**Kick-off memo: hand-cranked meat grinder for the kitchen table**

Our kitchenware dealers want a household meat grinder for people who mince a kilo or two at a time, want no motor, and expect to find spare cutters years later. It clamps to a table edge and is turned by hand.

**Goals and limits**
- Volume: 50,000 a year. Shop price: under 80 dollars.
- Output: at least 0.25 kg a minute from strips of cold meat at 60 turns a minute. Medium mince, in strands of 4 to 6 mm.
- Effort: at most 60 N on the handle in steady work. A user may lean on it with 150 N at a jam, and nothing may break.
- Table: tops 12 to 28 mm thick, with an apron 40 mm in from the edge. The grinder must not shift in steady work. A dish 40 mm high must fit on the table under the outlet.
- Spares: it must take trade size 5 cutters. Plates are 53 to 54 mm across and 5 mm thick, with an 8 mm centre hole and a 5 mm rim notch. Knives are up to 47 mm across and 7 mm thick, for a 9 mm square. Any such plate should sit with no more than 0.5 mm of play across its diameter.
- Storage: a cupboard space 300 mm high, 250 mm long and 100 mm wide, assembled, with the handle hanging down. At most 2.3 kg.
- Cleaning: all the working parts that touch meat come out without tools; everything is washed by hand, dried and oiled. Food-contact rules apply (EC 1935/2004).

**Means**
We have presses, lathes, mills, grinders, welding, heat treatment and plating. Regular suppliers cover plastics moulding, die casting, sand and investment casting, forging, cold heading, wood turning, tube, wire and standard hardware.

Please come back with a layout and the reasons for it.

# The design

**What the brief means in loads**

1. **Torque.** I take 6.5 N m for steady mincing, an estimate to be tested. At 60 N this needs a crank of at least 6.5 / 0.060 = 108 mm. I choose 133 mm: 49 N in steady work, and 150 N × 0.133 m = 20 N m at a jam. Every piece in the drive is sized for 20 N m.
2. **Meat pressure.** I assume 5 bar at the plate. Over a 45 mm opening that is 0.5 × 1,590 mm² = 800 N, forward on the plate and rearward on the auger.

**Which end hangs over the table edge**

3. **The crank swings outside the edge and the mince falls over the table.** The other way round, the grip, which sweeps a 145 mm radius, would have to clear the table top. With 70 mm of hopper above the axis and 112 mm of open clamp below the table, the grinder would stand 327 mm high, over the 300 mm limit. With the crank outside, the axis needs only 90 mm. The ring's lugs reach 43.5 mm down, which leaves 46.5 mm for the dish.
4. **Direct drive.** A 2:1 reduction would halve the effort, but also the output, to about 0.16 kg a minute. It would add gears to pay for and clean.

**One casting for hopper, barrel and clamp**

5. **Grey iron, tinned.** A separate clamp bolted to the barrel needs two machined faces, screws and a crevice that holds juice. Stainless steel needs no coating, but costs far more per kilo. The price aim decides for one tinned iron casting. It parts along the upright plane through hopper, barrel and frame, and one core forms the inside.
6. **Thin walls, stiff edges.** The barrel wall is 4 mm between the ribs. The C-frame has a 5 mm web with a 9 mm bead behind and a 14 mm ledge in front, which keeps mass down. At 2,000 N of clamp force, 25 mm off the section's centre (second moment about 7,600 mm⁴), the inner edge of the straight back sees about 75 MPa.

**Moving meat forward**

7. **Ribs and a left-hand flight.** In a smooth barrel meat would turn with the auger. Six lengthwise ribs hold it. The crank turns clockwise seen from its own end, so a left-hand flight pushes forward.
8. **Closing lead.** The lead falls from 25 mm at the rear to 16.5 mm at the nose, which packs the meat. The last turn holds nearly 9 cm³. At 60% filling and 60 turns a minute I expect about 0.33 kg a minute.
9. **Clearance.** The flight is 35.6 mm across in a 37 mm bore, 0.7 mm a side.

**Keeping the knife on the plate**

10. **One screwed ring loads the whole stack:** ring, plate, knife, stud flange, auger collar, washer, barrel wall. The plate stands 1.5 mm proud of the mouth and 1.5 mm clear of its recess floor, so the ring can follow 1.5 mm of wear. The nylon thrust washer is only 1 mm thick: if it is lost, 0.5 mm of travel remains.
11. **The plate's key is a nib left standing in the milled seat.** A pressed pin would need a hole beside a wall only 1.7 mm thick under the ring's thread. A jam puts 20 N m / 26 mm = 770 N on the nib's 20 mm² section, about 38 MPa.
12. **Knife with narrow lands.** Only 1.8 mm behind each of the four edges touches the plate. The square hole is 0.4 mm larger than the stud's square, so the knife lies flat.
13. **Hard stud in a soft auger.** The square and pilot wear against steel, so they belong to a hardened stainless stud. It is tightened to 25 N m, above the jam torque, and locked, so turning backward to free a jam does not unscrew it.

**Getting torque in, and getting it apart by hand**

14. **Two flats on the auger's tail, 11.45 mm apart.** Counting only an 11.45 mm round, 20 N m gives 68 MPa of shear. The 150 N acts 49 mm beyond the shoulders, and its 7.4 N m of bending adds 50 MPa: together about 97 MPa of tension. The notch effect of the 0.5 mm roots comes on top and has to be worked out before release. An eye screw holds the crank on and is turned by the fingers.
15. **Ductile iron for the crank.** Its thin arm gets leant on and dropped, and grey iron would snap without bending first.
16. **A beech grip spins on a 7.5 mm steel pin,** so the palm does not rub.

**Holding still on the table**

17. **Two feet spread over 87 mm, as wide as the ring's lugs.** A 150 N side push on the grip slews the grinder on the table with 15.7 N m. At 2,000 N of clamp force and a friction of 0.25, feet over 49 mm, with their centres 20 mm out, would hold only 10 N m. With the centres 39 mm out they hold 0.25 × 2,000 N × 0.039 m = 19.5 N m. At the top of the swing, 223 mm above the table, the same push tips with 33 N m, and the feet resist with 78 N m. Each foot's arm carries 1,000 N from the clamp and sees about 50 MPa. The tipping push adds 33 N m / 0.078 m = 420 N to one of them, which then sees about 70 MPa.
18. **M8 clamp screw.** A twist of 2.5 N m gives about 2,000 N. Each extra millimetre of opening costs two of height, one in the frame and one in the screw, so I stop at 32.7 mm.

**Keeping fingers out**

19. **A beech pusher in every box.** The hopper does not keep fingers from the auger, so the instructions call for a pusher, though nothing forces its use. Its 34 mm stem fills the 36 mm throat. Its head, 80 mm across and 15 mm high, lands on the hopper's rim, so the stem reaches 49 mm down and stops 3 mm above the auger. It adds about 85 g and some cost. As a loose tool it is not in the model.

**Making it at 50,000 a year**

- Body: sand cast, thread turned; bore, seat, bearing and feet cut in one clamping so that they line up. The screw boss gets its own riser and the jaw a chill, because the thin frame cannot feed them.
- Auger, ring nut, crank: sand cast with draft, fits machined, tinned with threads and fits masked.
- Knife: investment cast in 420 stainless, hardened, lands ground. Plate: blanked and drilled in 420, hardened, ground.
- Knife stud and grip pin: cold headed.
- Clamp screw and crank screw: drop forged, threads cut.
- Clamp pad: pressed from sheet. Grip: turned from dowel. Pusher: turned from beech and oiled.
- Bought: the nylon washer, 15 × 28 × 1 mm.

**Putting it together**

1. Run the clamp screw up through its boss, add the pad and peen the spigot.
2. Lock the stud into the auger and slip the washer on the journal.
3. Slide the auger in from the front; add knife, plate and ring.
4. Put the pin through the grip, press it into the crank and spin its tail over.
5. Fit the crank and its screw.

**Check against the brief**

| Target | Verdict |
|---|---|
| 50,000 a year | Met: the processes above suit it |
| Price | Not costed; served by the single casting, tinned iron and direct drive |
| 0.25 kg a minute | To be tested; 0.33 expected |
| Strands 4 to 6 mm | Met: 5 mm holes |
| 60 N steady | Met at the assumed torque: 49 N |
| 150 N at a jam | To be tested. The critical places are the knife, with up to 1,150 MPa estimated at an edge's root, and the auger's tail, whose notch effect is still to be worked out |
| Tables 12 to 28 mm | Met: 4.7 to 32.7 mm |
| Apron at 40 mm | Met: the bow reaches 32 mm in |
| No shifting in steady work | To be tested on a greasy table with the bow only pinched: 60 N slews with 6.3 N m; at a friction of 0.25 the feet hold that from 6.3 / (0.25 × 0.039) = 650 N, which takes 0.8 N m on the bow, or under 30 N a side |
| Dish 40 mm high | Met: 46.5 mm |
| Size 5 spares | To be tested with bought plates: the 54.2 mm seat and 48 mm knife room suit them, but a notch with sharp corners only just clears the nib's rounded root |
| Plate play 0.5 mm | Missed below 53.7 mm; a 53 mm plate has 1.2 mm |
| 300 × 250 × 100 mm | Met: 287 × 217 × 87 mm, clamp fully open and pusher in the hopper |
| 2.3 kg | Not shown yet: about 2.2 kg estimated with the pusher; sand castings can vary by more than the 0.1 kg left, so the first ones have to be weighed |
| Apart without tools | Met: the ring turns by its lugs and the crank's screw by its eye; plate, knife and auger then slide out |
| Food contact | To be tested |

**Trade-offs I accept**

- The pad's narrow rim will mark a soft table's underside.
- Masked threads and fits are bare iron or steel and rust if not oiled.
- After 0.4 mm of knife wear the hub's rim begins to touch the plate.

**Loose plates**

The model that follows lacks this change, which holds up its release.

- A 53 mm plate is too loose. A cone in the ring's flange must centre it by its front edge; the depth has to be worked out, as it uses up wear travel. At 45° a 53 mm plate would sink 0.6 mm into a cone as wide as the seat. That leaves 0.9 of the 1.5 mm, less than the 1 mm that a lost washer needs. The edges of bought plates have to be measured first, as a bevelled one sinks deeper.

design.py (build123d, millimetres) builds the pieces and their assembly, and ends with product, the parts list, where each made piece names the folder of its shop programs. Its other words: bodies: what moves as one, the first standing still; joins: how the copies of a body hold; joints: a tree, each at 0 in the pose drawn; holds_by: the pair that keeps a setting, or hand, or load; stops: copies that meet at the end of a range; order: each copy with the way it comes from, and how far; show: about six seconds of the product at work; stands: false if it is held, hung or bolted down; mounted: what a wall, door or bench holds; set: formed after fitting; comes_out: pulls right out; yearly: how many are made in a year; spec: the ratings, loads, sizes and flows of such a product.

FILE: design.py
"""Hand-crank meat grinder, size 5, with table clamp."""
from functools import cache
from math import cos, hypot, pi, radians, sin, sqrt, tan

from build123d import *


# Cutting set; x runs along the barrel, from the hopper's axis toward the crank
PLATE_D, PLATE_T, PLATE_BORE = 54, 5, 8  # trade size 5 plate
PLATE_X, PLATE_PROUD = -75.5, 1.5  # its front face stands ahead of the barrel's mouth
HOLE_D, HOLE_RINGS = 5, [(12.5, 12, 15), (19, 18, 10)]  # radius, count, first angle
NIB_D, NOTCH_D, NIB_ROOT_R = 4, 5, 1  # a half-round nib in the seat enters the plate's notch
KNIFE_D, KNIFE_HUB_D, KNIFE_T, KNIFE_SQUARE = 46, 17, 7, 9.4  # trade size 5 knife
BLADE_W, BLADE_T, BLADE_LEAD, BEVEL = (9, 6), (6, 3.6), 4, 55  # at root and tip
LAND_W, SET_BACK = 1.8, 1.2  # only a land behind each edge touches the plate
HUB_DISH_R, BLADE_ROOT_R = (9.5, 6.5), 1.2  # at the lands and at its floor: the hub's dish runs out into each edge without a step
STUD_M, STUD_PITCH, STUD_THREAD_L, STUD_NECK, STUD_ROOT_R = 8, 1.25, 16, 2, 0.6
FLANGE_D, FLANGE_T, SQUARE, SQUARE_L, PILOT_D, PILOT_L = 14.5, 2.5, 9, 5, 7.85, 9
RUN_OUT_D, NOSE_SINK_D, RUN_OUT_L = 8.1, 9, 3.8  # counterbores for an M8 thread's run-out, in clamp boss and auger
WASHER_BORE, WASHER_D, WASHER_T = 15, 28, 1  # thin M14 washer: if it is lost, the ring still closes the knife on the plate
MOUTH_X, KNIFE_X = PLATE_X + PLATE_PROUD, PLATE_X + PLATE_T
NOSE_X = KNIFE_X + KNIFE_T + FLANGE_T

# Body: barrel and hopper
RING_M, RING_PITCH, THREAD_END_X, LEAD_IN = 60, 2, -60, 1.3
BARREL_X, BARREL_R = (-58, 30), (25.2, 24)  # front and rear
BOSS_D, BOSS_X, BEARING_D = 25, 44, 15
BAND_H, BANDS = 0.9, [(2.5, 41, -32, -8), (-41, -2.5, 26.5, 29), (-93, -87, 26.5, 29)]  # from and to in degrees above level; the x between which it fades out
THROAT_R, THROAT_Z, FLARE, RIM_R, RIM_Z, LIP = 22.5, 22, (27.3, 49), 38.5, 68, 2.2
WALL, BORE_D, THRUST_X = 4, 37, 24
SEAT_D, SEAT_DEPTH, KNIFE_ROOM_D, KNIFE_ROOM_X = 54.2, 5, 48, -63  # for size 5 plates to 54 and knives to 47
RIB_RAMP, BEARING_CHAMFER = 3, 1  # they lead the auger in
RIBS, RIB_CREST, RIB_FOOT, RIB_STOCK = 6, 4, 18, 1.6
BORE = [(MOUTH_X, KNIFE_ROOM_D), (KNIFE_ROOM_X, KNIFE_ROOM_D), (KNIFE_ROOM_X, BORE_D + 2 * RIB_RAMP), (KNIFE_ROOM_X + RIB_RAMP, BORE_D), (THRUST_X, BORE_D),
        (THRUST_X, BEARING_D + 2 * BEARING_CHAMFER), (THRUST_X + BEARING_CHAMFER, BEARING_D)]  # x, diameter

# Body: clamp frame
WEB_T, BEAD_W, BEAD_T = 5, 9, 5
SPINE = [(28, -22), (18.5, -26), (14, -36), (17.5, -47.5), (28.5, -58.5), (34, -72), (34.7, -95), (33.5, -122), (28, -137.5), (17, -144.8), (4, -146.3)]
GAP_X, GAP_TOP, GAP_R, LEDGE_W, LEDGE_T = 15.5, -70.5, 6, 14, 10
COLUMN_W, COVE_R, CROSS_RIB_T = 16, 6, (5.2, 3.6)  # the cross rib at its root and at its edge
CROSS_RIB = [(-12, 15), (-48, 13.5), (-87, 20)]  # height, reach to each side
JAW_Z, JAW_L, JAW_W, FOOT_T, FOOT_R, ARCH_W, ARCH_H = -90, 87, 18, 6, 7, 69, 3
GUSSET = [(0, 28, 17), (14, 18, 16.6), (38.5, 5.7, 15.6)]  # reach, height above the feet, width
NUT_D, NUT_TOP, NUT_BOTTOM = 19, -128, -149
NUT_BLEND = [(3, 17.5, 19.5), (13, 4.5, 14)]  # x, width, height
PANEL_AT, PANEL_W, PANEL_L, PANEL_H = (27.5, -102.5), 5, 41, 1

# Auger, from its nose
AUGER_D, ROOT_D, COLLAR_D, COLLAR_T = 35.6, 16, 36.6, 5.5
LEADS, TURNS = (16.5, 25), 4  # at the nose and under the hopper
FLIGHT_FOOT, FLIGHT_TIP, FLANK_ANGLE = 0.9, 3.4, 16  # the foot is a share of the lead
JOURNAL_D, HUB_X = 14.85, 55.5
TAIL_FLATS, TAIL_L, TAIL_ROOT_R, TAIL_CHAMFER = 11.45, 18, 0.5, 0.8  # two flats on the journal's full diameter
NOSE_TAP, TAIL_TAP = (18, 20.5), (12, 14)  # depths of thread and hole; the tail is solid at its shoulders
COLLAR_Z, SHOULDER_Z = THRUST_X - WASHER_T - NOSE_X, HUB_X - NOSE_X
TAIL_Z = SHOULDER_Z + TAIL_L

# Ring nut, from its front face
RING_D, RING_L, RING_PARTING = 69.5, 14, 4
LUGS, LUG = 6, [(32, 16, 0.2, 11), (36, 10.5, 0.3, 9.3), (43.5, 7, 0.8, 7.6)]  # radius, width, front, back
RING_FLANGE, RING_OPENING, RELIEF_D, RELIEF_W = 3.5, 45, 60.4, 3

# Crank, from the hub's inner face
CRANK_R, CRANK_ANGLE, HUB_D, HUB_L = 133, 10, 27, 19
END_D, END_Z, END_L = 16.5, 3.5, 12.5
BOSS_TAPER, BOSS_EDGE, ARM_BLEND = 0.9, 1.5, 4  # the bosses are barrel-shaped, with round edges
ARM = [(7, 10.5, 15, 21), (13, 12, 12, 18.5), (21, 13, 9, 16), (46, 13, 8.5, 14.5), (82, 10, 7, 13), (110, 7.6, 6, 11.5), (122, 8, 7.2, 12), (131, 9.6, 11, 14.5)]  # radius, height, thickness, width
CRANK_BOSSES = [(0, HUB_D, 0, HUB_L), (CRANK_R, END_D, END_Z, END_L)]  # radius, diameter, height, length
HUB_BORE, HUB_FLATS, HUB_CHAMFER = 15, 11.5, 0.5

# Crank screw, from its collar
EYE_COLLAR_D, EYE_COLLAR_T, EYE_NECK_D, EYE, EYE_WIRE, EYE_Z, EYE_ANGLE = 19, 3.5, 12, (9, 4.8), 3.8, 11.8, 45
EYE_M, EYE_PITCH, EYE_THREAD_L, EYE_RELIEF = 6, 1, 11, (4.6, 2)

# Grip and its pin
GRIP = [(9, 2), (7.7, 10), (9, 19), (11, 55), (6.4, 65.5)]  # radius, length
GRIP_L, GRIP_PLAY = GRIP[-1][1], 0.5
GRIP_BORE, GRIP_SINK_D, GRIP_SINK_L = 8, 9.5, 3.5
AXLE_D, AXLE_HEAD_D, AXLE_HEAD_T = 7.5, 9.2, 2.5
RIVET_HOLE, RIVET_HEAD_D = 7.45, 9  # tight on the pin's knurl
AXLE_L = GRIP_L - GRIP_SINK_L + 2 * GRIP_PLAY

# Clamp screw and pad, from the shoulder that bears the pad
CLAMP_M, CLAMP_PITCH, CLAMP_THREAD_L, CLAMP_Z, SHANK_D, SHANK_Z = 8, 1.25, 46.5, -111.5, 8.6, -49
BOW_Z, BOW_SPAN, BOW_R, BOW_WAIST_R, BOW_WIRE, BOW_ANGLE, PIP_Z = -64, 16, 6.7, 9, 4.2, 25, -74
PIP = [(-69, 11, 3.8), (PIP_Z, 2, 1.8)]  # height, width, thickness
PAD_D, PAD_T, PAD_H, PAD_FLOOR_D, PAD_DISH_D, PAD_BEND = 25.5, 2, 5.3, 10.5, 21, 3.5
SPIGOT_D, SPIGOT_L, SHOULDER_CHAMFER, PEEN_D, PEEN_T, PAD_HOLE = 4, 2.3, 0.4, 6, 1.2, 4.4
CLAMP_TURNS = (-13.3, 9.3)  # pad on the boss to shoulder on the boss: a table of 32 down to 5
AXIS_Z = -CLAMP_Z - PIP_Z

UP = (Align.CENTER, Align.CENTER, Align.MIN)


def polar(r, angle):
    return r * cos(radians(angle)), r * sin(radians(angle))


def corners(sketch, *points):
    """The sketch's corners nearest to these points."""
    return [sketch.vertices().sort_by_distance((*p, 0))[0] for p in points]


def barrel_r(x):
    return BARREL_R[0] + (BARREL_R[1] - BARREL_R[0]) * (x - BARREL_X[0]) / (BARREL_X[1] - BARREL_X[0])


def barrel_and_hopper():
    with BuildPart() as part:
        with BuildSketch() as side:
            cove, rear = zip(BARREL_X, BARREL_R)
            root, end = (BARREL_X[1] + 1, BOSS_D / 2), (BOSS_X - 0.8, BOSS_D / 2)
            Polygon((MOUTH_X, 0), (BOSS_X, 0), end, root, rear, cove, (THREAD_END_X, RING_M / 2), (MOUTH_X, RING_M / 2), align=None)
            fillet(corners(side, cove, rear), 3)
            fillet(corners(side, root, end), 2)
            chamfer(corners(side, (MOUTH_X, RING_M / 2)), LEAD_IN)
        revolve(axis=Axis.X)
        with BuildSketch(Plane.XZ):
            with BuildLine():
                Polyline((RIM_R - LIP, RIM_Z + LIP), (0, RIM_Z + LIP), (0, 0), (THROAT_R, 0), (THROAT_R, THROAT_Z))
                flare = Spline((THROAT_R, THROAT_Z), FLARE, (RIM_R - 1.5, RIM_Z - LIP), tangents=[(0, 1), (0.6, 0.8)])
                ThreePointArc(flare @ 1, (RIM_R, RIM_Z), (RIM_R - LIP, RIM_Z + LIP))
            make_face()
        revolve(axis=Axis.Z)
        fillet([e for e in part.edges(Select.NEW) if e.center().Z < THROAT_Z + 4], 4)
    return part.part


def bands():
    """Raised bands along the barrel's sides and belly, with flanks that leave the sand."""
    with BuildPart() as part:
        for a, b, fade, end in BANDS:
            for x, sink in [(THREAD_END_X + 0.6, 0), (fade, 0), (end, 2)]:
                r = barrel_r(x) - sink
                with BuildSketch(Plane.YZ.offset(x)):
                    with BuildLine():
                        top = ThreePointArc(*[polar(r + BAND_H, t) for t in (a, (a + b) / 2, b)])
                        Polyline(top @ 1, polar(r - 0.2, b + 4), polar(r - 3, (a + b) / 2), polar(r - 0.2, a - 4), top @ 0)
                    make_face()
            loft(ruled=True)
        mirror(part.solids().sort_by(Axis.Y)[-1], Plane.XZ)
    return part.part


def column():
    """The cross-shaped post from barrel to jaw."""
    w, t, root, edge = COLUMN_W / 2, WEB_T / 2, CROSS_RIB_T[0] / 2, CROSS_RIB_T[1] / 2
    with BuildPart() as part:
        for z, reach in CROSS_RIB:
            with BuildSketch(Plane.XY.offset(z)) as cross:
                half = [(w, t - 0.7), (root, t + 0.8), (edge, reach), (-edge, reach), (-root, t + 0.4), (-w, t)]
                Polygon(*half, *[(x, -y) for x, y in reversed(half)], align=None)
                roots = [(x, s * y) for x, y in (half[1], half[4]) for s in (1, -1)]
                fillet([v for v in cross.vertices() if v not in corners(cross, *roots)], 1.5)
                fillet(corners(cross, *roots), 3)
        loft()
    return part.part


def jaw_plan():
    with BuildSketch() as plan:
        half = [(JAW_W / 2 + 0.6, 0), (JAW_W / 2, JAW_L / 2), (-JAW_W / 2, JAW_L / 2)]
        Polygon(*half, *[(-x, -y) for x, y in half], align=None)
        fillet([v for v in plan.vertices() if abs(v.Y) > 1], FOOT_R)
    return plan.sketch


def jaw():
    """The cross jaw: a gusset that spreads to two feet."""
    with BuildPart() as part:
        for y, height, width in GUSSET:
            with BuildSketch(Plane.XZ.offset(y)), Locations((0, JAW_Z + (height + 0.5) / 2)):
                RectangleRounded(width, height - 0.5, 1.5)
        loft()
        mirror(about=Plane.XZ)
        with BuildPart() as feet:
            extrude(Pos(Z=JAW_Z) * jaw_plan(), amount=FOOT_T)
            fillet(feet.edges().group_by(Axis.Z)[-1], 2)
    return part.part


def clamp_frame():
    """The C: a web with a bead along its back, a ledge round the table's edge, and the screw's boss."""
    with BuildPart() as part:
        with BuildLine(Plane.XZ) as spine:
            Spline(*SPINE)
        with BuildSketch(Plane(spine.line @ 0, x_dir=(0, 1, 0), z_dir=spine.line % 0)):
            Ellipse(BEAD_W / 2, BEAD_T / 2)
        sweep(path=spine.line)
        with BuildSketch(Plane.XZ):
            Polygon(*SPINE[1:-1], (6, NUT_BOTTOM + 3), (6, NUT_TOP - 5), (GAP_X + 4, NUT_TOP - 5), (GAP_X + 4, GAP_TOP + 4), (1, GAP_TOP + 4), (1, SPINE[0][1]), (SPINE[0][0] - 3, SPINE[0][1]), align=None)
        extrude(amount=WEB_T / 2, both=True)
        with BuildLine(Plane.XZ) as gap:
            FilletPolyline((0, GAP_TOP), (GAP_X, GAP_TOP), (GAP_X, NUT_TOP - 0.6), (0, NUT_TOP - 0.6), radius=GAP_R)
        with BuildSketch(Plane.YZ) as ledge:
            half = [(LEDGE_W / 2, GAP_TOP + 0.4), (LEDGE_W / 2 - 0.5, GAP_TOP + 4.5), (WEB_T / 2 - 1, GAP_TOP + LEDGE_T)]
            Polygon((0, GAP_TOP), *half, *[(-y, z) for y, z in reversed(half)], align=None)
            fillet([v for v in ledge.vertices() if abs(v.X) > WEB_T], 2)
        sweep(path=gap.line)
        with BuildSketch(Plane.XZ) as nut:
            Polygon((0, NUT_BOTTOM), (NUT_D / 2, NUT_BOTTOM + 0.4), (NUT_D / 2, NUT_TOP - 0.4), (0, NUT_TOP), align=None)
            fillet(nut.vertices().group_by(Axis.X)[-1], 2)
        revolve(axis=Axis.Z)
        for x, width, height in NUT_BLEND:
            with BuildSketch(Plane.YZ.offset(x)), Locations((0, (NUT_TOP + NUT_BOTTOM) / 2)):
                RectangleRounded(width, height, width / 4)
        loft()
        with BuildSketch(Plane.XZ), Locations(PANEL_AT):
            RectangleRounded(PANEL_W, PANEL_L, 1)
        extrude(amount=WEB_T / 2 + PANEL_H, both=True)
    return part.part


@cache
def body_outside():
    with BuildPart() as part:
        add([barrel_and_hopper(), column()])
        seam = [e for e in part.edges() if all(v.Z < 0 and abs(v.X) < COLUMN_W and abs(hypot(v.Y, v.Z) - barrel_r(v.X)) < 0.2 for v in e.vertices())]
        fillet(seam, 2.5)
        add([bands(), jaw(), clamp_frame()])
        with BuildSketch(Plane.XZ):  # the cove from the belly to the column's front
            x, z = -COLUMN_W / 2 + 0.2, -barrel_r(-COLUMN_W) - BAND_H + 0.2
            Polygon((x - COVE_R, z - 0.1), (x - COVE_R, z + 2), (x + 2, z + 2), (x + 2, z - COVE_R), (x - 0.1, z - COVE_R), align=None)
            with Locations((x - COVE_R, z - COVE_R)):
                Circle(COVE_R, mode=Mode.SUBTRACT)
        extrude(amount=WEB_T / 2 - 0.5, both=True)
    return part.part


@cache
def body_room():
    """The cored hollow of barrel and hopper; the ribs keep the meat from turning with the auger."""
    with BuildPart() as part:
        for x in (MOUTH_X - 2, THRUST_X):
            with BuildSketch(Plane.YZ.offset(x)):
                Circle(barrel_r(x) - WALL)
                with PolarLocations(BORE_D / 2 - RIB_STOCK, RIBS):
                    Polygon((0, RIB_CREST / 2), (0, -RIB_CREST / 2), (5, -RIB_FOOT / 2), (5, RIB_FOOT / 2), align=None, mode=Mode.SUBTRACT)
        loft()
        with BuildSketch() as end:  # the core's end is crowned and rounded
            Polygon((MOUTH_X - 3, 0), (THRUST_X - 1, 0), (THRUST_X - 2, BARREL_R[1] - WALL + 0.6), (MOUTH_X - 3, BARREL_R[0]), align=None)
            fillet(corners(end, (THRUST_X, BARREL_R[1])), 3)
        revolve(axis=Axis.X, mode=Mode.INTERSECT)
        with BuildSketch(Plane.XZ):
            with BuildLine():
                r, lip = THROAT_R - WALL - 0.5, (RIM_R - LIP - 0.3, RIM_Z + LIP)
                Polyline(lip, (0, lip[1]), (0, 6), (r - 4, 6), (r, 12), (r, THROAT_Z))
                Spline((r, THROAT_Z), (FLARE[0] - WALL - 0.3, FLARE[1] + 1.5), (RIM_R - 2.6 * LIP, RIM_Z), lip, tangents=[(0, 1), (1, 0.2)])
            make_face()
        revolve(axis=Axis.Z)
    return part.part


def notched_disc(d, notch_d, corner_r):
    """The outline of the plate, and of its seat."""
    with BuildSketch() as disc:
        Circle(d / 2)
        with Locations((PLATE_D / 2, 0)):
            Circle(notch_d / 2, mode=Mode.SUBTRACT)
        fillet([v for v in disc.vertices() if abs(v.Y) > 1], corner_r)
    return disc.sketch


def make_body():
    with BuildPart() as part:
        add(body_outside())
        add(body_room(), mode=Mode.SUBTRACT)
        with BuildSketch():
            Polygon((MOUTH_X, 0), (BOSS_X, 0), (BOSS_X, BEARING_D / 2), *[(x, d / 2) for x, d in reversed(BORE)], align=None)
        revolve(axis=Axis.X, mode=Mode.SUBTRACT)
        with BuildSketch(Plane.YZ):
            with BuildLine():
                arch = ThreePointArc((-ARCH_W / 2, JAW_Z), (0, JAW_Z + ARCH_H), (ARCH_W / 2, JAW_Z))
                Line(arch @ 1, arch @ 0)
            make_face()
        extrude(amount=JAW_W / 2 + 2, both=True, mode=Mode.SUBTRACT)
        with BuildSketch(Plane.YZ.offset(MOUTH_X)):
            add(notched_disc(SEAT_D, NIB_D, NIB_ROOT_R), rotation=90)
        extrude(amount=SEAT_DEPTH, mode=Mode.SUBTRACT)
        with Locations((0, 0, NUT_BOTTOM)):
            Cylinder(CLAMP_M / 2, NUT_TOP - NUT_BOTTOM, align=UP, mode=Mode.SUBTRACT)
            Cylinder(RUN_OUT_D / 2, RUN_OUT_L, align=UP, mode=Mode.SUBTRACT)
    return part.part


def flight_section(turn, stock):
    """The left-hand flight after so many turns. Its lead opens toward the hopper; it runs level across the parting, so that the pattern draws"""
    lead = LEADS[0] + (LEADS[1] - LEADS[0]) * turn / TURNS
    z = 1 + (LEADS[0] + lead) / 2 * turn - lead * sin(4 * pi * turn) / (4 * pi)
    low, foot = ROOT_D / 2 - 0.5, FLIGHT_FOOT * lead / 2
    with BuildSketch() as section:
        with BuildLine():
            out = Vector(polar(1, -FLANK_ANGLE))
            tip = Vector(AUGER_D / 2, FLIGHT_TIP / 2) + out * stock
            flank = TangentArc((AUGER_D / 2, FLIGHT_TIP / 2), (low, foot), tangent=-out)
            if stock:
                Line(flank @ 0, tip)
            mirror(about=Plane.XZ)
            Line(tip, (tip.X, -tip.Y))
            Line((low, foot), (low, -foot))
        make_face()
    return Rot(Z=-360 * turn) * Pos(Z=z) * Rot(X=90) * section.face()


def auger_screw(stock=0):
    """Flight, root and collar; stock is what the casting has on the tips, the nose and the collar."""
    with BuildPart() as part:
        loft([flight_section(k / 12, stock) for k in range(12 * TURNS + 1)])
        Cylinder(ROOT_D / 2, 2 * TAIL_Z, rotation=(0, 0, 45))
        with BuildSketch(Plane.YZ):
            Polygon((0, -stock), (AUGER_D, -stock / 3), (AUGER_D, COLLAR_Z - 1), (-AUGER_D, COLLAR_Z - 1), (-AUGER_D, -stock / 3), align=None)
        extrude(amount=AUGER_D, both=True, mode=Mode.INTERSECT)
        with BuildSketch(Plane.YZ):
            rim, front = COLLAR_D / 2 + stock, COLLAR_Z - COLLAR_T
            Polygon((0, front - COLLAR_D / 8), (rim, front + stock / 4), (rim, COLLAR_Z + stock), (0, COLLAR_Z + 2.5 * stock), align=None)
        revolve(axis=Axis.Z)
    return part.part


def make_auger():
    with BuildPart() as part:
        add(auger_screw())
        with BuildSketch(Plane.XZ) as side:
            Polygon((0, COLLAR_Z), (JOURNAL_D / 2, COLLAR_Z), (JOURNAL_D / 2, TAIL_Z), (0, TAIL_Z), align=None)
            chamfer(corners(side, (JOURNAL_D / 2, TAIL_Z)), TAIL_CHAMFER)
        revolve(axis=Axis.Z)
        with BuildSketch(Plane.XZ):
            with Locations((TAIL_FLATS / 2, SHOULDER_Z)):
                RectangleRounded(JOURNAL_D, 2 * TAIL_L, TAIL_ROOT_R, align=Align.MIN)
            mirror(about=Plane.YZ)
        extrude(amount=JOURNAL_D, both=True, mode=Mode.SUBTRACT)
        for end, m, pitch, (tapped, drilled) in [(Plane.XY, STUD_M, STUD_PITCH, NOSE_TAP), (Plane((0, 0, TAIL_Z), z_dir=(0, 0, -1)), EYE_M, EYE_PITCH, TAIL_TAP)]:
            with Locations(end):
                Cylinder(m / 2, tapped, align=UP, mode=Mode.SUBTRACT)
                Cylinder(round(m - pitch, 1) / 2, drilled, align=UP, mode=Mode.SUBTRACT)
        Cylinder(NOSE_SINK_D / 2, RUN_OUT_L, align=UP, mode=Mode.SUBTRACT)
    return part.part


def make_knife_stud():
    """From the flange's rear face. It is set for good at 25 N m in food-grade thread locker, which also seals thread and flange."""
    with BuildPart() as part:
        with BuildSketch(Plane.XZ) as side:
            neck, tip = (STUD_M - 0.65 * STUD_PITCH) / 2, -FLANGE_T - SQUARE_L - PILOT_L
            Polygon((0, tip), (PILOT_D / 2, tip), (PILOT_D / 2, -FLANGE_T), (FLANGE_D / 2, -FLANGE_T), (FLANGE_D / 2, 0), (neck, 0), (neck, STUD_NECK),
                    (STUD_M / 2, STUD_NECK), (STUD_M / 2, STUD_THREAD_L), (0, STUD_THREAD_L), align=None)
            chamfer(corners(side, (PILOT_D / 2, tip)), 0.6)
            fillet(corners(side, (neck, 0)), STUD_ROOT_R)
        revolve(axis=Axis.Z)
        with BuildSketch(Plane.XY.offset(-FLANGE_T)):
            RectangleRounded(SQUARE, SQUARE, 1)
        extrude(amount=-SQUARE_L)
    return part.part

def make_knife():
    """The ground lands are z = 0; each arm leads with a bevelled edge, and arms and hub stand back from the plate."""
    with BuildPart() as arm:
        for x, w, t in zip((KNIFE_SQUARE / 2 + 1, KNIFE_D / 2), BLADE_W, BLADE_T):
            with BuildSketch(Plane.YZ.offset(x)), Locations((-BLADE_LEAD, 0)):
                Polygon((0, 0), (LAND_W, 0), (LAND_W + SET_BACK, SET_BACK), (w, SET_BACK), (w - 0.5, t), (t / tan(radians(BEVEL)), t), align=None)
        loft(ruled=True)
    with BuildPart() as part:
        with PolarLocations(0, 4):
            add(arm.part)
        Cylinder(KNIFE_D / 2, KNIFE_T, align=UP, mode=Mode.INTERSECT)
        Cylinder(KNIFE_HUB_D / 2, KNIFE_T, align=UP, rotation=(0, 0, 45))
        fillet([e for e in part.edges(Select.NEW) if e.center().Z > SET_BACK + 0.1], BLADE_ROOT_R)
        Cone(*HUB_DISH_R, SET_BACK, align=UP, mode=Mode.SUBTRACT)
        with BuildSketch():
            RectangleRounded(KNIFE_SQUARE, KNIFE_SQUARE, 0.8)
        extrude(amount=KNIFE_T, mode=Mode.SUBTRACT)
    return part.part

def make_plate():
    with BuildPart() as part:
        with BuildSketch():
            add(notched_disc(PLATE_D, NOTCH_D, NIB_ROOT_R))
            Circle(PLATE_BORE / 2, mode=Mode.SUBTRACT)
            for r, count, first in HOLE_RINGS:
                with PolarLocations(r, count, first):
                    Circle(HOLE_D / 2, mode=Mode.SUBTRACT)
        extrude(amount=PLATE_T)
    return part.part


def ring_outside():
    with BuildPart() as lug:
        for x, width, front, back in LUG:
            with BuildSketch(Plane.YZ.offset(x)), Locations((0, (front + back) / 2)):
                RectangleRounded(width, back - front, 3)
        loft()
        fillet(lug.faces().sort_by(Axis.X)[-1].edges(), 1.5)
    with BuildPart() as part:
        with BuildSketch(Plane.XZ) as side:
            front, back = (RING_D / 2 - 0.3, 0), (RING_D / 2 - 0.6, RING_L)
            Polygon((0, 0), front, (RING_D / 2, RING_PARTING), back, (0, RING_L), align=None)
            fillet(corners(side, front, back), 2)
        revolve(axis=Axis.Z)
        with PolarLocations(0, LUGS):
            add(lug.part)
    return part.part


def make_ring_nut():
    with BuildPart() as part:
        add(ring_outside())
        Cylinder(RING_OPENING / 2, RING_L, align=UP, mode=Mode.SUBTRACT)
        with Locations((0, 0, RING_FLANGE)):
            Cylinder(RING_M / 2, RING_L, align=UP, mode=Mode.SUBTRACT)
            Cylinder(RELIEF_D / 2, RELIEF_W, align=UP, mode=Mode.SUBTRACT)
    return part.part


def crank_outside():
    with BuildPart() as part:
        for x, z, thick, wide in ARM:
            with BuildSketch(Plane.YZ.offset(x)), Locations((0, z)):
                Ellipse(wide / 2, thick / 2)
        loft()
        for x, d, z, length in CRANK_BOSSES:
            with BuildSketch(Plane.XZ) as boss:
                with BuildLine():
                    r = d / 2 if x else -d / 2  # on the side away from the arm
                    side = ThreePointArc((x + BOSS_TAPER * r, z), (x + r, z + length / 2), (x + BOSS_TAPER * r, z + length))
                    Polyline(side @ 1, (x, z + length), (x, z), side @ 0)
                make_face()
                fillet([v for v in boss.vertices() if abs(v.X - x) > 1], BOSS_EDGE)
            revolve(axis=Axis((x, 0, 0), (0, 0, 1)))
            fillet(part.edges(Select.NEW), ARM_BLEND)
    return part.part


def hub_hole():
    with BuildSketch() as hole:
        Circle(HUB_BORE / 2)
        Rectangle(HUB_FLATS, 2 * HUB_BORE, mode=Mode.INTERSECT)
    return hole.sketch


def make_crank():
    with BuildPart() as part:
        add(crank_outside())
        extrude(hub_hole(), amount=HUB_L, mode=Mode.SUBTRACT)
        chamfer(part.faces().sort_by(Axis.Z)[0].inner_wires()[0].edges(), HUB_CHAMFER)
        with Locations(Plane((CRANK_R, 0, END_Z), z_dir=(0, 0, -1))):
            CounterSinkHole(RIVET_HOLE / 2, RIVET_HEAD_D / 2, END_L, 90)
    return part.part


def eye_head():
    with BuildPart() as part:
        with BuildLine(Plane.XZ) as oval:
            EllipticalCenterArc((0, EYE_Z), *EYE, arc_size=360)
        with BuildSketch(Plane.XY.offset(EYE_Z)), Locations((EYE[0], 0)):
            Circle(EYE_WIRE / 2)
        sweep(path=oval.line)
        with BuildSketch(Plane.XZ) as side:
            rim, neck = (EYE_COLLAR_D / 2, EYE_COLLAR_T - 0.5), (EYE_NECK_D / 2 - 0.5, EYE_Z - EYE[1] - 0.8)
            Polygon((0, 0), (EYE_COLLAR_D / 2, 0), rim, (EYE_NECK_D / 2, EYE_COLLAR_T + 0.3), neck, (0, EYE_Z - EYE[1] + 0.4), align=None)
            fillet(corners(side, rim, neck), 1.5)
        revolve(axis=Axis.Z)
    return part.part


def make_crank_screw():
    """It draws the hub against the auger's shoulders; cranking forward tightens it."""
    with BuildPart() as part:
        add(eye_head())
        with BuildSketch(Plane.XZ) as side:
            r, w = EYE_RELIEF[0] / 2, EYE_RELIEF[1]
            Polygon((0, 0), (0, -EYE_THREAD_L), (EYE_M / 2, -EYE_THREAD_L), (EYE_M / 2, -w), (r, -w), (r, 0), align=None)
            chamfer(corners(side, (EYE_M / 2, -EYE_THREAD_L)), 0.7 * EYE_PITCH)
        revolve(axis=Axis.Z)
    return part.part


def grip_side():
    """Three tangent arcs: neck, belly and nose."""
    with BuildLine() as side:
        neck = ThreePointArc(*GRIP[:3])
        belly = TangentArc(GRIP[2], GRIP[3], tangent=neck % 1)
        nose = TangentArc(GRIP[3], GRIP[4], tangent=belly % 1)
    return [neck, belly, nose]


def make_grip():
    sink = GRIP_L - GRIP_SINK_L
    with BuildPart() as part:
        with BuildSketch(Plane.XZ):
            with BuildLine():
                add(grip_side())
                Polyline(GRIP[-1], (GRIP_SINK_D / 2, GRIP_L), (GRIP_SINK_D / 2, sink), (GRIP_BORE / 2, sink), (GRIP_BORE / 2, 0), (GRIP[0][0], 0), GRIP[0])
            make_face()
        revolve(axis=Axis.Z)
    return part.part


def make_grip_pin():
    """From the crank's face. The knurled tail is pressed in to a stop that sets the grip's play, then spun flush into its countersink."""
    with BuildPart() as part:
        with BuildSketch(Plane.XZ) as side:
            head, sunk = (AXLE_HEAD_D / 2, AXLE_L + AXLE_HEAD_T), (RIVET_HEAD_D - AXLE_D) / 2
            Polygon((0, -END_L), (RIVET_HEAD_D / 2, -END_L), (AXLE_D / 2, sunk - END_L), (AXLE_D / 2, AXLE_L), (head[0], AXLE_L), head, (0, head[1]), align=None)
            chamfer(corners(side, head), 0.8)
        revolve(axis=Axis.Z)
    return part.part


def bow():
    """The clamp screw's kidney-shaped bow, with its pip and the plain end of the shank."""
    reach = BOW_R + BOW_WAIST_R
    rise = sqrt(reach**2 - BOW_SPAN**2 / 4)
    x, z, waist, w = BOW_SPAN / 2 * BOW_WAIST_R / reach, rise * BOW_R / reach, rise - BOW_WAIST_R, BOW_WIRE / 2
    with BuildPart() as part:
        with BuildLine(Plane.XZ.shift_origin((0, 0, BOW_Z))) as kidney:
            for s in (1, -1):
                ThreePointArc((-s * x, s * z), (0, s * waist), (s * x, s * z))
                ThreePointArc((s * x, s * z), (s * (BOW_SPAN / 2 + BOW_R), 0), (s * x, -s * z))
        with BuildSketch(Plane.YZ) as wire, Locations((0, BOW_Z + waist)):
            Polygon((0, w), (-w, w - 0.3), (-w, 0.3 - w), (0, -w), (w, 0.3 - w), (w, w - 0.3), align=None)
            fillet([v for v in wire.vertices() if abs(v.X) > 1], 1)
        sweep(path=kidney.line)
        with BuildSketch(Plane.XZ) as shank:
            foot = (SHANK_D / 2, BOW_Z + waist - 1)
            Polygon((0, foot[1] - 0.7), foot, (SHANK_D / 2, SHANK_Z), (0, SHANK_Z), align=None)
            fillet(corners(shank, foot), 1)
        revolve(axis=Axis.Z)
        for height, wide, thick in PIP:
            with BuildSketch(Plane.XY.offset(height)):
                Ellipse(wide / 2, thick / 2)
        loft()
    return part.part


def clamp_shank(peened=True):
    """Thread and spigot. Before it is peened, the spigot is longer by the head's metal."""
    top = SPIGOT_L + PEEN_T
    end = [(SPIGOT_D / 2, SPIGOT_L), (PEEN_D / 2, SPIGOT_L), (PEEN_D / 2, top), (0, top)]
    if not peened:
        top = round(SPIGOT_L + PEEN_T * (PEEN_D / SPIGOT_D) ** 2, 1)
        end = [(SPIGOT_D / 2, top), (0, top)]
    with BuildPart() as part:
        with BuildSketch(Plane.XZ) as side:
            Polygon((0, SHANK_Z), (CLAMP_M / 2, SHANK_Z), (CLAMP_M / 2, 0), (SPIGOT_D / 2, 0), *end, align=None)
            chamfer(corners(side, (CLAMP_M / 2, 0)), SHOULDER_CHAMFER)
            if peened:
                fillet(corners(side, end[2]), 0.8)
        revolve(axis=Axis.Z)
    return part.part


def make_clamp_screw():
    with BuildPart() as part:
        add([bow(), clamp_shank()])
    return part.part


def pad_section(inner=PAD_HOLE / 2, outer=PAD_D / 2):
    with BuildSketch(Plane.XZ) as section:
        with BuildLine():
            low, high = PAD_T / 2, PAD_H - PAD_T / 2
            FilletPolyline((inner, low), (PAD_FLOOR_D / 2, low), (PAD_DISH_D / 2, high), (outer, high), radius=PAD_BEND)
        trace(line_width=PAD_T)
    return section.sketch


def make_clamp_pad():
    with BuildPart() as part:
        revolve(pad_section(), axis=Axis.Z)
    return part.part


def make_thrust_washer():
    with BuildPart() as part:
        Cylinder(WASHER_D / 2, WASHER_T, align=UP)
        Cylinder(WASHER_BORE / 2, WASHER_T, align=UP, mode=Mode.SUBTRACT)
    return part.part


def on_axis(x, turn=0):
    """A place on the barrel's axis: z points to the crank and x down, then turned about the axis."""
    return Location((x, 0, AXIS_Z)) * Rot(Y=90) * Rot(Z=turn)


def thread(male, d, pitch, z0, z1):
    return {"male": male, "d": d, "pitch": pitch, "from": [0, 0, z0], "to": [0, 0, z1]}


grip_place = on_axis(HUB_X + END_Z + END_L, CRANK_ANGLE) * Pos(X=CRANK_R)
clamp_place = Location((0, 0, AXIS_Z + CLAMP_Z), (0, 0, BOW_ANGLE))

if __name__ == "__main__":
    assembly = Compound(children=[
        Location((0, 0, AXIS_Z)) * make_body(),  # Body-1
        on_axis(THRUST_X - WASHER_T) * make_thrust_washer(),  # Thrust washer-1
        on_axis(NOSE_X, CRANK_ANGLE) * make_auger(),  # Auger-1
        on_axis(NOSE_X, CRANK_ANGLE) * make_knife_stud(),  # Knife stud-1
        on_axis(KNIFE_X, CRANK_ANGLE) * make_knife(),  # Knife-1
        on_axis(PLATE_X, 180) * make_plate(),  # Plate-1
        on_axis(PLATE_X - RING_FLANGE) * make_ring_nut(),  # Ring nut-1
        on_axis(HUB_X, CRANK_ANGLE) * make_crank(),  # Crank-1
        on_axis(HUB_X + HUB_L, CRANK_ANGLE + EYE_ANGLE) * make_crank_screw(),  # Crank screw-1
        grip_place * make_grip_pin(),  # Grip pin-1
        grip_place * Pos(Z=GRIP_PLAY) * make_grip(),  # Grip-1
        clamp_place * make_clamp_screw(),  # Clamp screw-1
        clamp_place * make_clamp_pad(),  # Clamp pad-1
    ])

product = {
    "name": "Hand-crank meat grinder, size 5",
    "yearly": 50000,
    "pieces": {
        "Body": {"folder": "body", "material": "cast iron", "finish": "tin", "threads": [
            {"male": True, "d": RING_M, "pitch": RING_PITCH, "from": [MOUTH_X, 0, 0], "to": [THREAD_END_X, 0, 0]}, thread(False, CLAMP_M, CLAMP_PITCH, NUT_BOTTOM + RUN_OUT_L, NUT_TOP)]},
        "Auger": {"folder": "auger", "material": "cast iron", "finish": "tin", "threads": [
            thread(False, STUD_M, STUD_PITCH, RUN_OUT_L, NOSE_TAP[0]), thread(False, EYE_M, EYE_PITCH, TAIL_Z, TAIL_Z - TAIL_TAP[0])]},
        "Knife stud": {"folder": "knife_stud", "material": "stainless steel 420", "finish": "stainless steel", "threads": [thread(True, STUD_M, STUD_PITCH, STUD_NECK, STUD_THREAD_L)]},
        "Knife": {"folder": "knife", "material": "stainless steel 420", "finish": "stainless steel"},
        "Plate": {"folder": "plate", "material": "stainless steel 420", "finish": "stainless steel"},
        "Ring nut": {"folder": "ring_nut", "material": "cast iron", "finish": "tin", "threads": [thread(False, RING_M, RING_PITCH, RING_L, RING_FLANGE + RELIEF_W)]},
        "Crank": {"folder": "crank", "material": "ductile iron", "finish": "tin"},
        "Crank screw": {"folder": "crank_screw", "material": "mild steel S235", "finish": "tin", "threads": [thread(True, EYE_M, EYE_PITCH, -EYE_RELIEF[1], -EYE_THREAD_L)]},
        "Grip pin": {"folder": "grip_pin", "material": "cold-heading steel C10C", "finish": "zinc steel", "set": True},
        "Grip": {"folder": "grip", "material": "beech", "finish": "#b8862f varnished beech"},
        "Clamp screw": {"folder": "clamp_screw", "material": "mild steel S235", "finish": "tin", "set": True, "threads": [thread(True, CLAMP_M, CLAMP_PITCH, 0, -CLAMP_THREAD_L)]},
        "Clamp pad": {"folder": "clamp_pad", "material": "structural steel S355", "finish": "tin"},
        "Thrust washer": {"bought": "plastic washer M14, 15 x 28 x 1, thin, nylon", "material": "PA6", "finish": "white nylon", "grams": 0.5},
    },
    "bodies": {
        "frame": ["Body-1", "Thrust washer-1", "Plate-1"],
        "ring": ["Ring nut-1"],
        "rotor": ["Auger-1", "Knife stud-1", "Knife-1", "Crank-1", "Crank screw-1", "Grip pin-1"],
        "grip": ["Grip-1"],
        "screw": ["Clamp screw-1"],
        "pad": ["Clamp pad-1"],
    },
    "joins": [["Knife stud-1", "Auger-1", "glue"], ["Grip pin-1", "Crank-1", "press"], ["Grip pin-1", "Crank-1", "stake"]],
    "joints": [
        {"name": "crank", "type": "hinge", "on": "frame", "moves": "rotor", "at": [BARREL_X[1], 0, AXIS_Z], "axis": [-1, 0, 0], "holds_by": "hand"},
        {"name": "grip", "type": "hinge", "on": "rotor", "moves": "grip", "at": grip_place.position, "axis": [1, 0, 0]},
        {"name": "ring", "type": "screw", "on": "frame", "moves": "ring", "at": [MOUTH_X, 0, AXIS_Z], "axis": [1, 0, 0], "pitch": RING_PITCH, "range": [-5 * 360, 0],
         "comes_out": True, "holds_by": ["Ring nut-1", "Plate-1"]},
        {"name": "clamp", "type": "screw", "on": "frame", "moves": "screw", "at": [0, 0, AXIS_Z + NUT_TOP], "axis": [0, 0, 1], "pitch": CLAMP_PITCH, "range": [360 * n for n in CLAMP_TURNS]},
        {"name": "pad", "type": "hinge", "on": "screw", "moves": "pad", "at": clamp_place.position, "axis": [0, 0, 1]},  # it also rocks a little on its spigot
    ],
    "stops": [{"joint": "clamp", "at": 360 * CLAMP_TURNS[0], "between": ["Clamp pad-1", "Body-1"]},
              {"joint": "clamp", "at": 360 * CLAMP_TURNS[1], "between": ["Clamp screw-1", "Body-1"]},
              {"joint": "ring", "at": 0, "between": ["Ring nut-1", "Plate-1"]}],  # the ring sets the knife's pressure, and follows 1.5 of wear
    "order": [
        {"put": ["Body-1"]},
        {"put": ["Clamp screw-1"], "from": [0, 0, -1], "travel": 45},
        {"put": ["Clamp pad-1"], "path": [[0, 0, 6], [-40, 0, 0]]},
        {"group": "auger", "steps": [
            {"put": ["Auger-1"]},
            {"put": ["Knife stud-1"], "from": [-1, 0, 0], "travel": 20},
            {"put": ["Thrust washer-1"], "from": [1, 0, 0], "travel": 60}]},
        {"put": ["@auger"], "from": [-1, 0, 0], "travel": 155},
        {"put": ["Knife-1"], "from": [-1, 0, 0], "travel": 25},
        {"put": ["Plate-1"], "from": [-1, 0, 0], "travel": 15},
        {"put": ["Ring nut-1"], "from": [-1, 0, 0], "travel": 20},
        {"group": "crank", "steps": [
            {"put": ["Crank-1"]},
            {"put": ["Grip-1"], "from": [1, 0, 0], "travel": 10},
            {"put": ["Grip pin-1"], "from": [1, 0, 0], "travel": 90}]},
        {"put": ["@crank"], "from": [1, 0, 0], "travel": 25},
        {"put": ["Crank screw-1"], "from": [1, 0, 0], "travel": 20},
    ],
    "show": [
        {"move": {"clamp": 1800}, "seconds": 1.5},
        {"move": {"crank": 1440, "grip": 1440}, "seconds": 4, "steady": True},
        {"move": {"clamp": 0}, "seconds": 1},
    ],
    "spec": {
        "size": [216, 87, 256],
        "grams": 2100,
        "loads": [
            {"joint": "crank", "newton_metres": 20},  # at a jam; mincing takes 6.5
            {"on": "Grip-1", "newtons": 150, "way": [0, -1, 0]},
            {"on": "Clamp pad-1", "newtons": 2000, "way": [0, 0, -1]},  # 2.5 N m on the bow
            {"on": "Plate-1", "newtons": 800, "way": [-1, 0, 0]}],  # 5 bar of meat on the plate
        "flows": [{"of": "meat", "in": [0, 0, AXIS_Z + RIM_Z - 5], "out": [PLATE_X - 1, 0, AXIS_Z + HOLE_RINGS[1][0]], "bore": HOLE_D - 1}],
    },
    "stands": False,
    "mounted": ["Body-1"],  # a table is gripped between the feet and the pad, so the clamp's force stays in the C
}
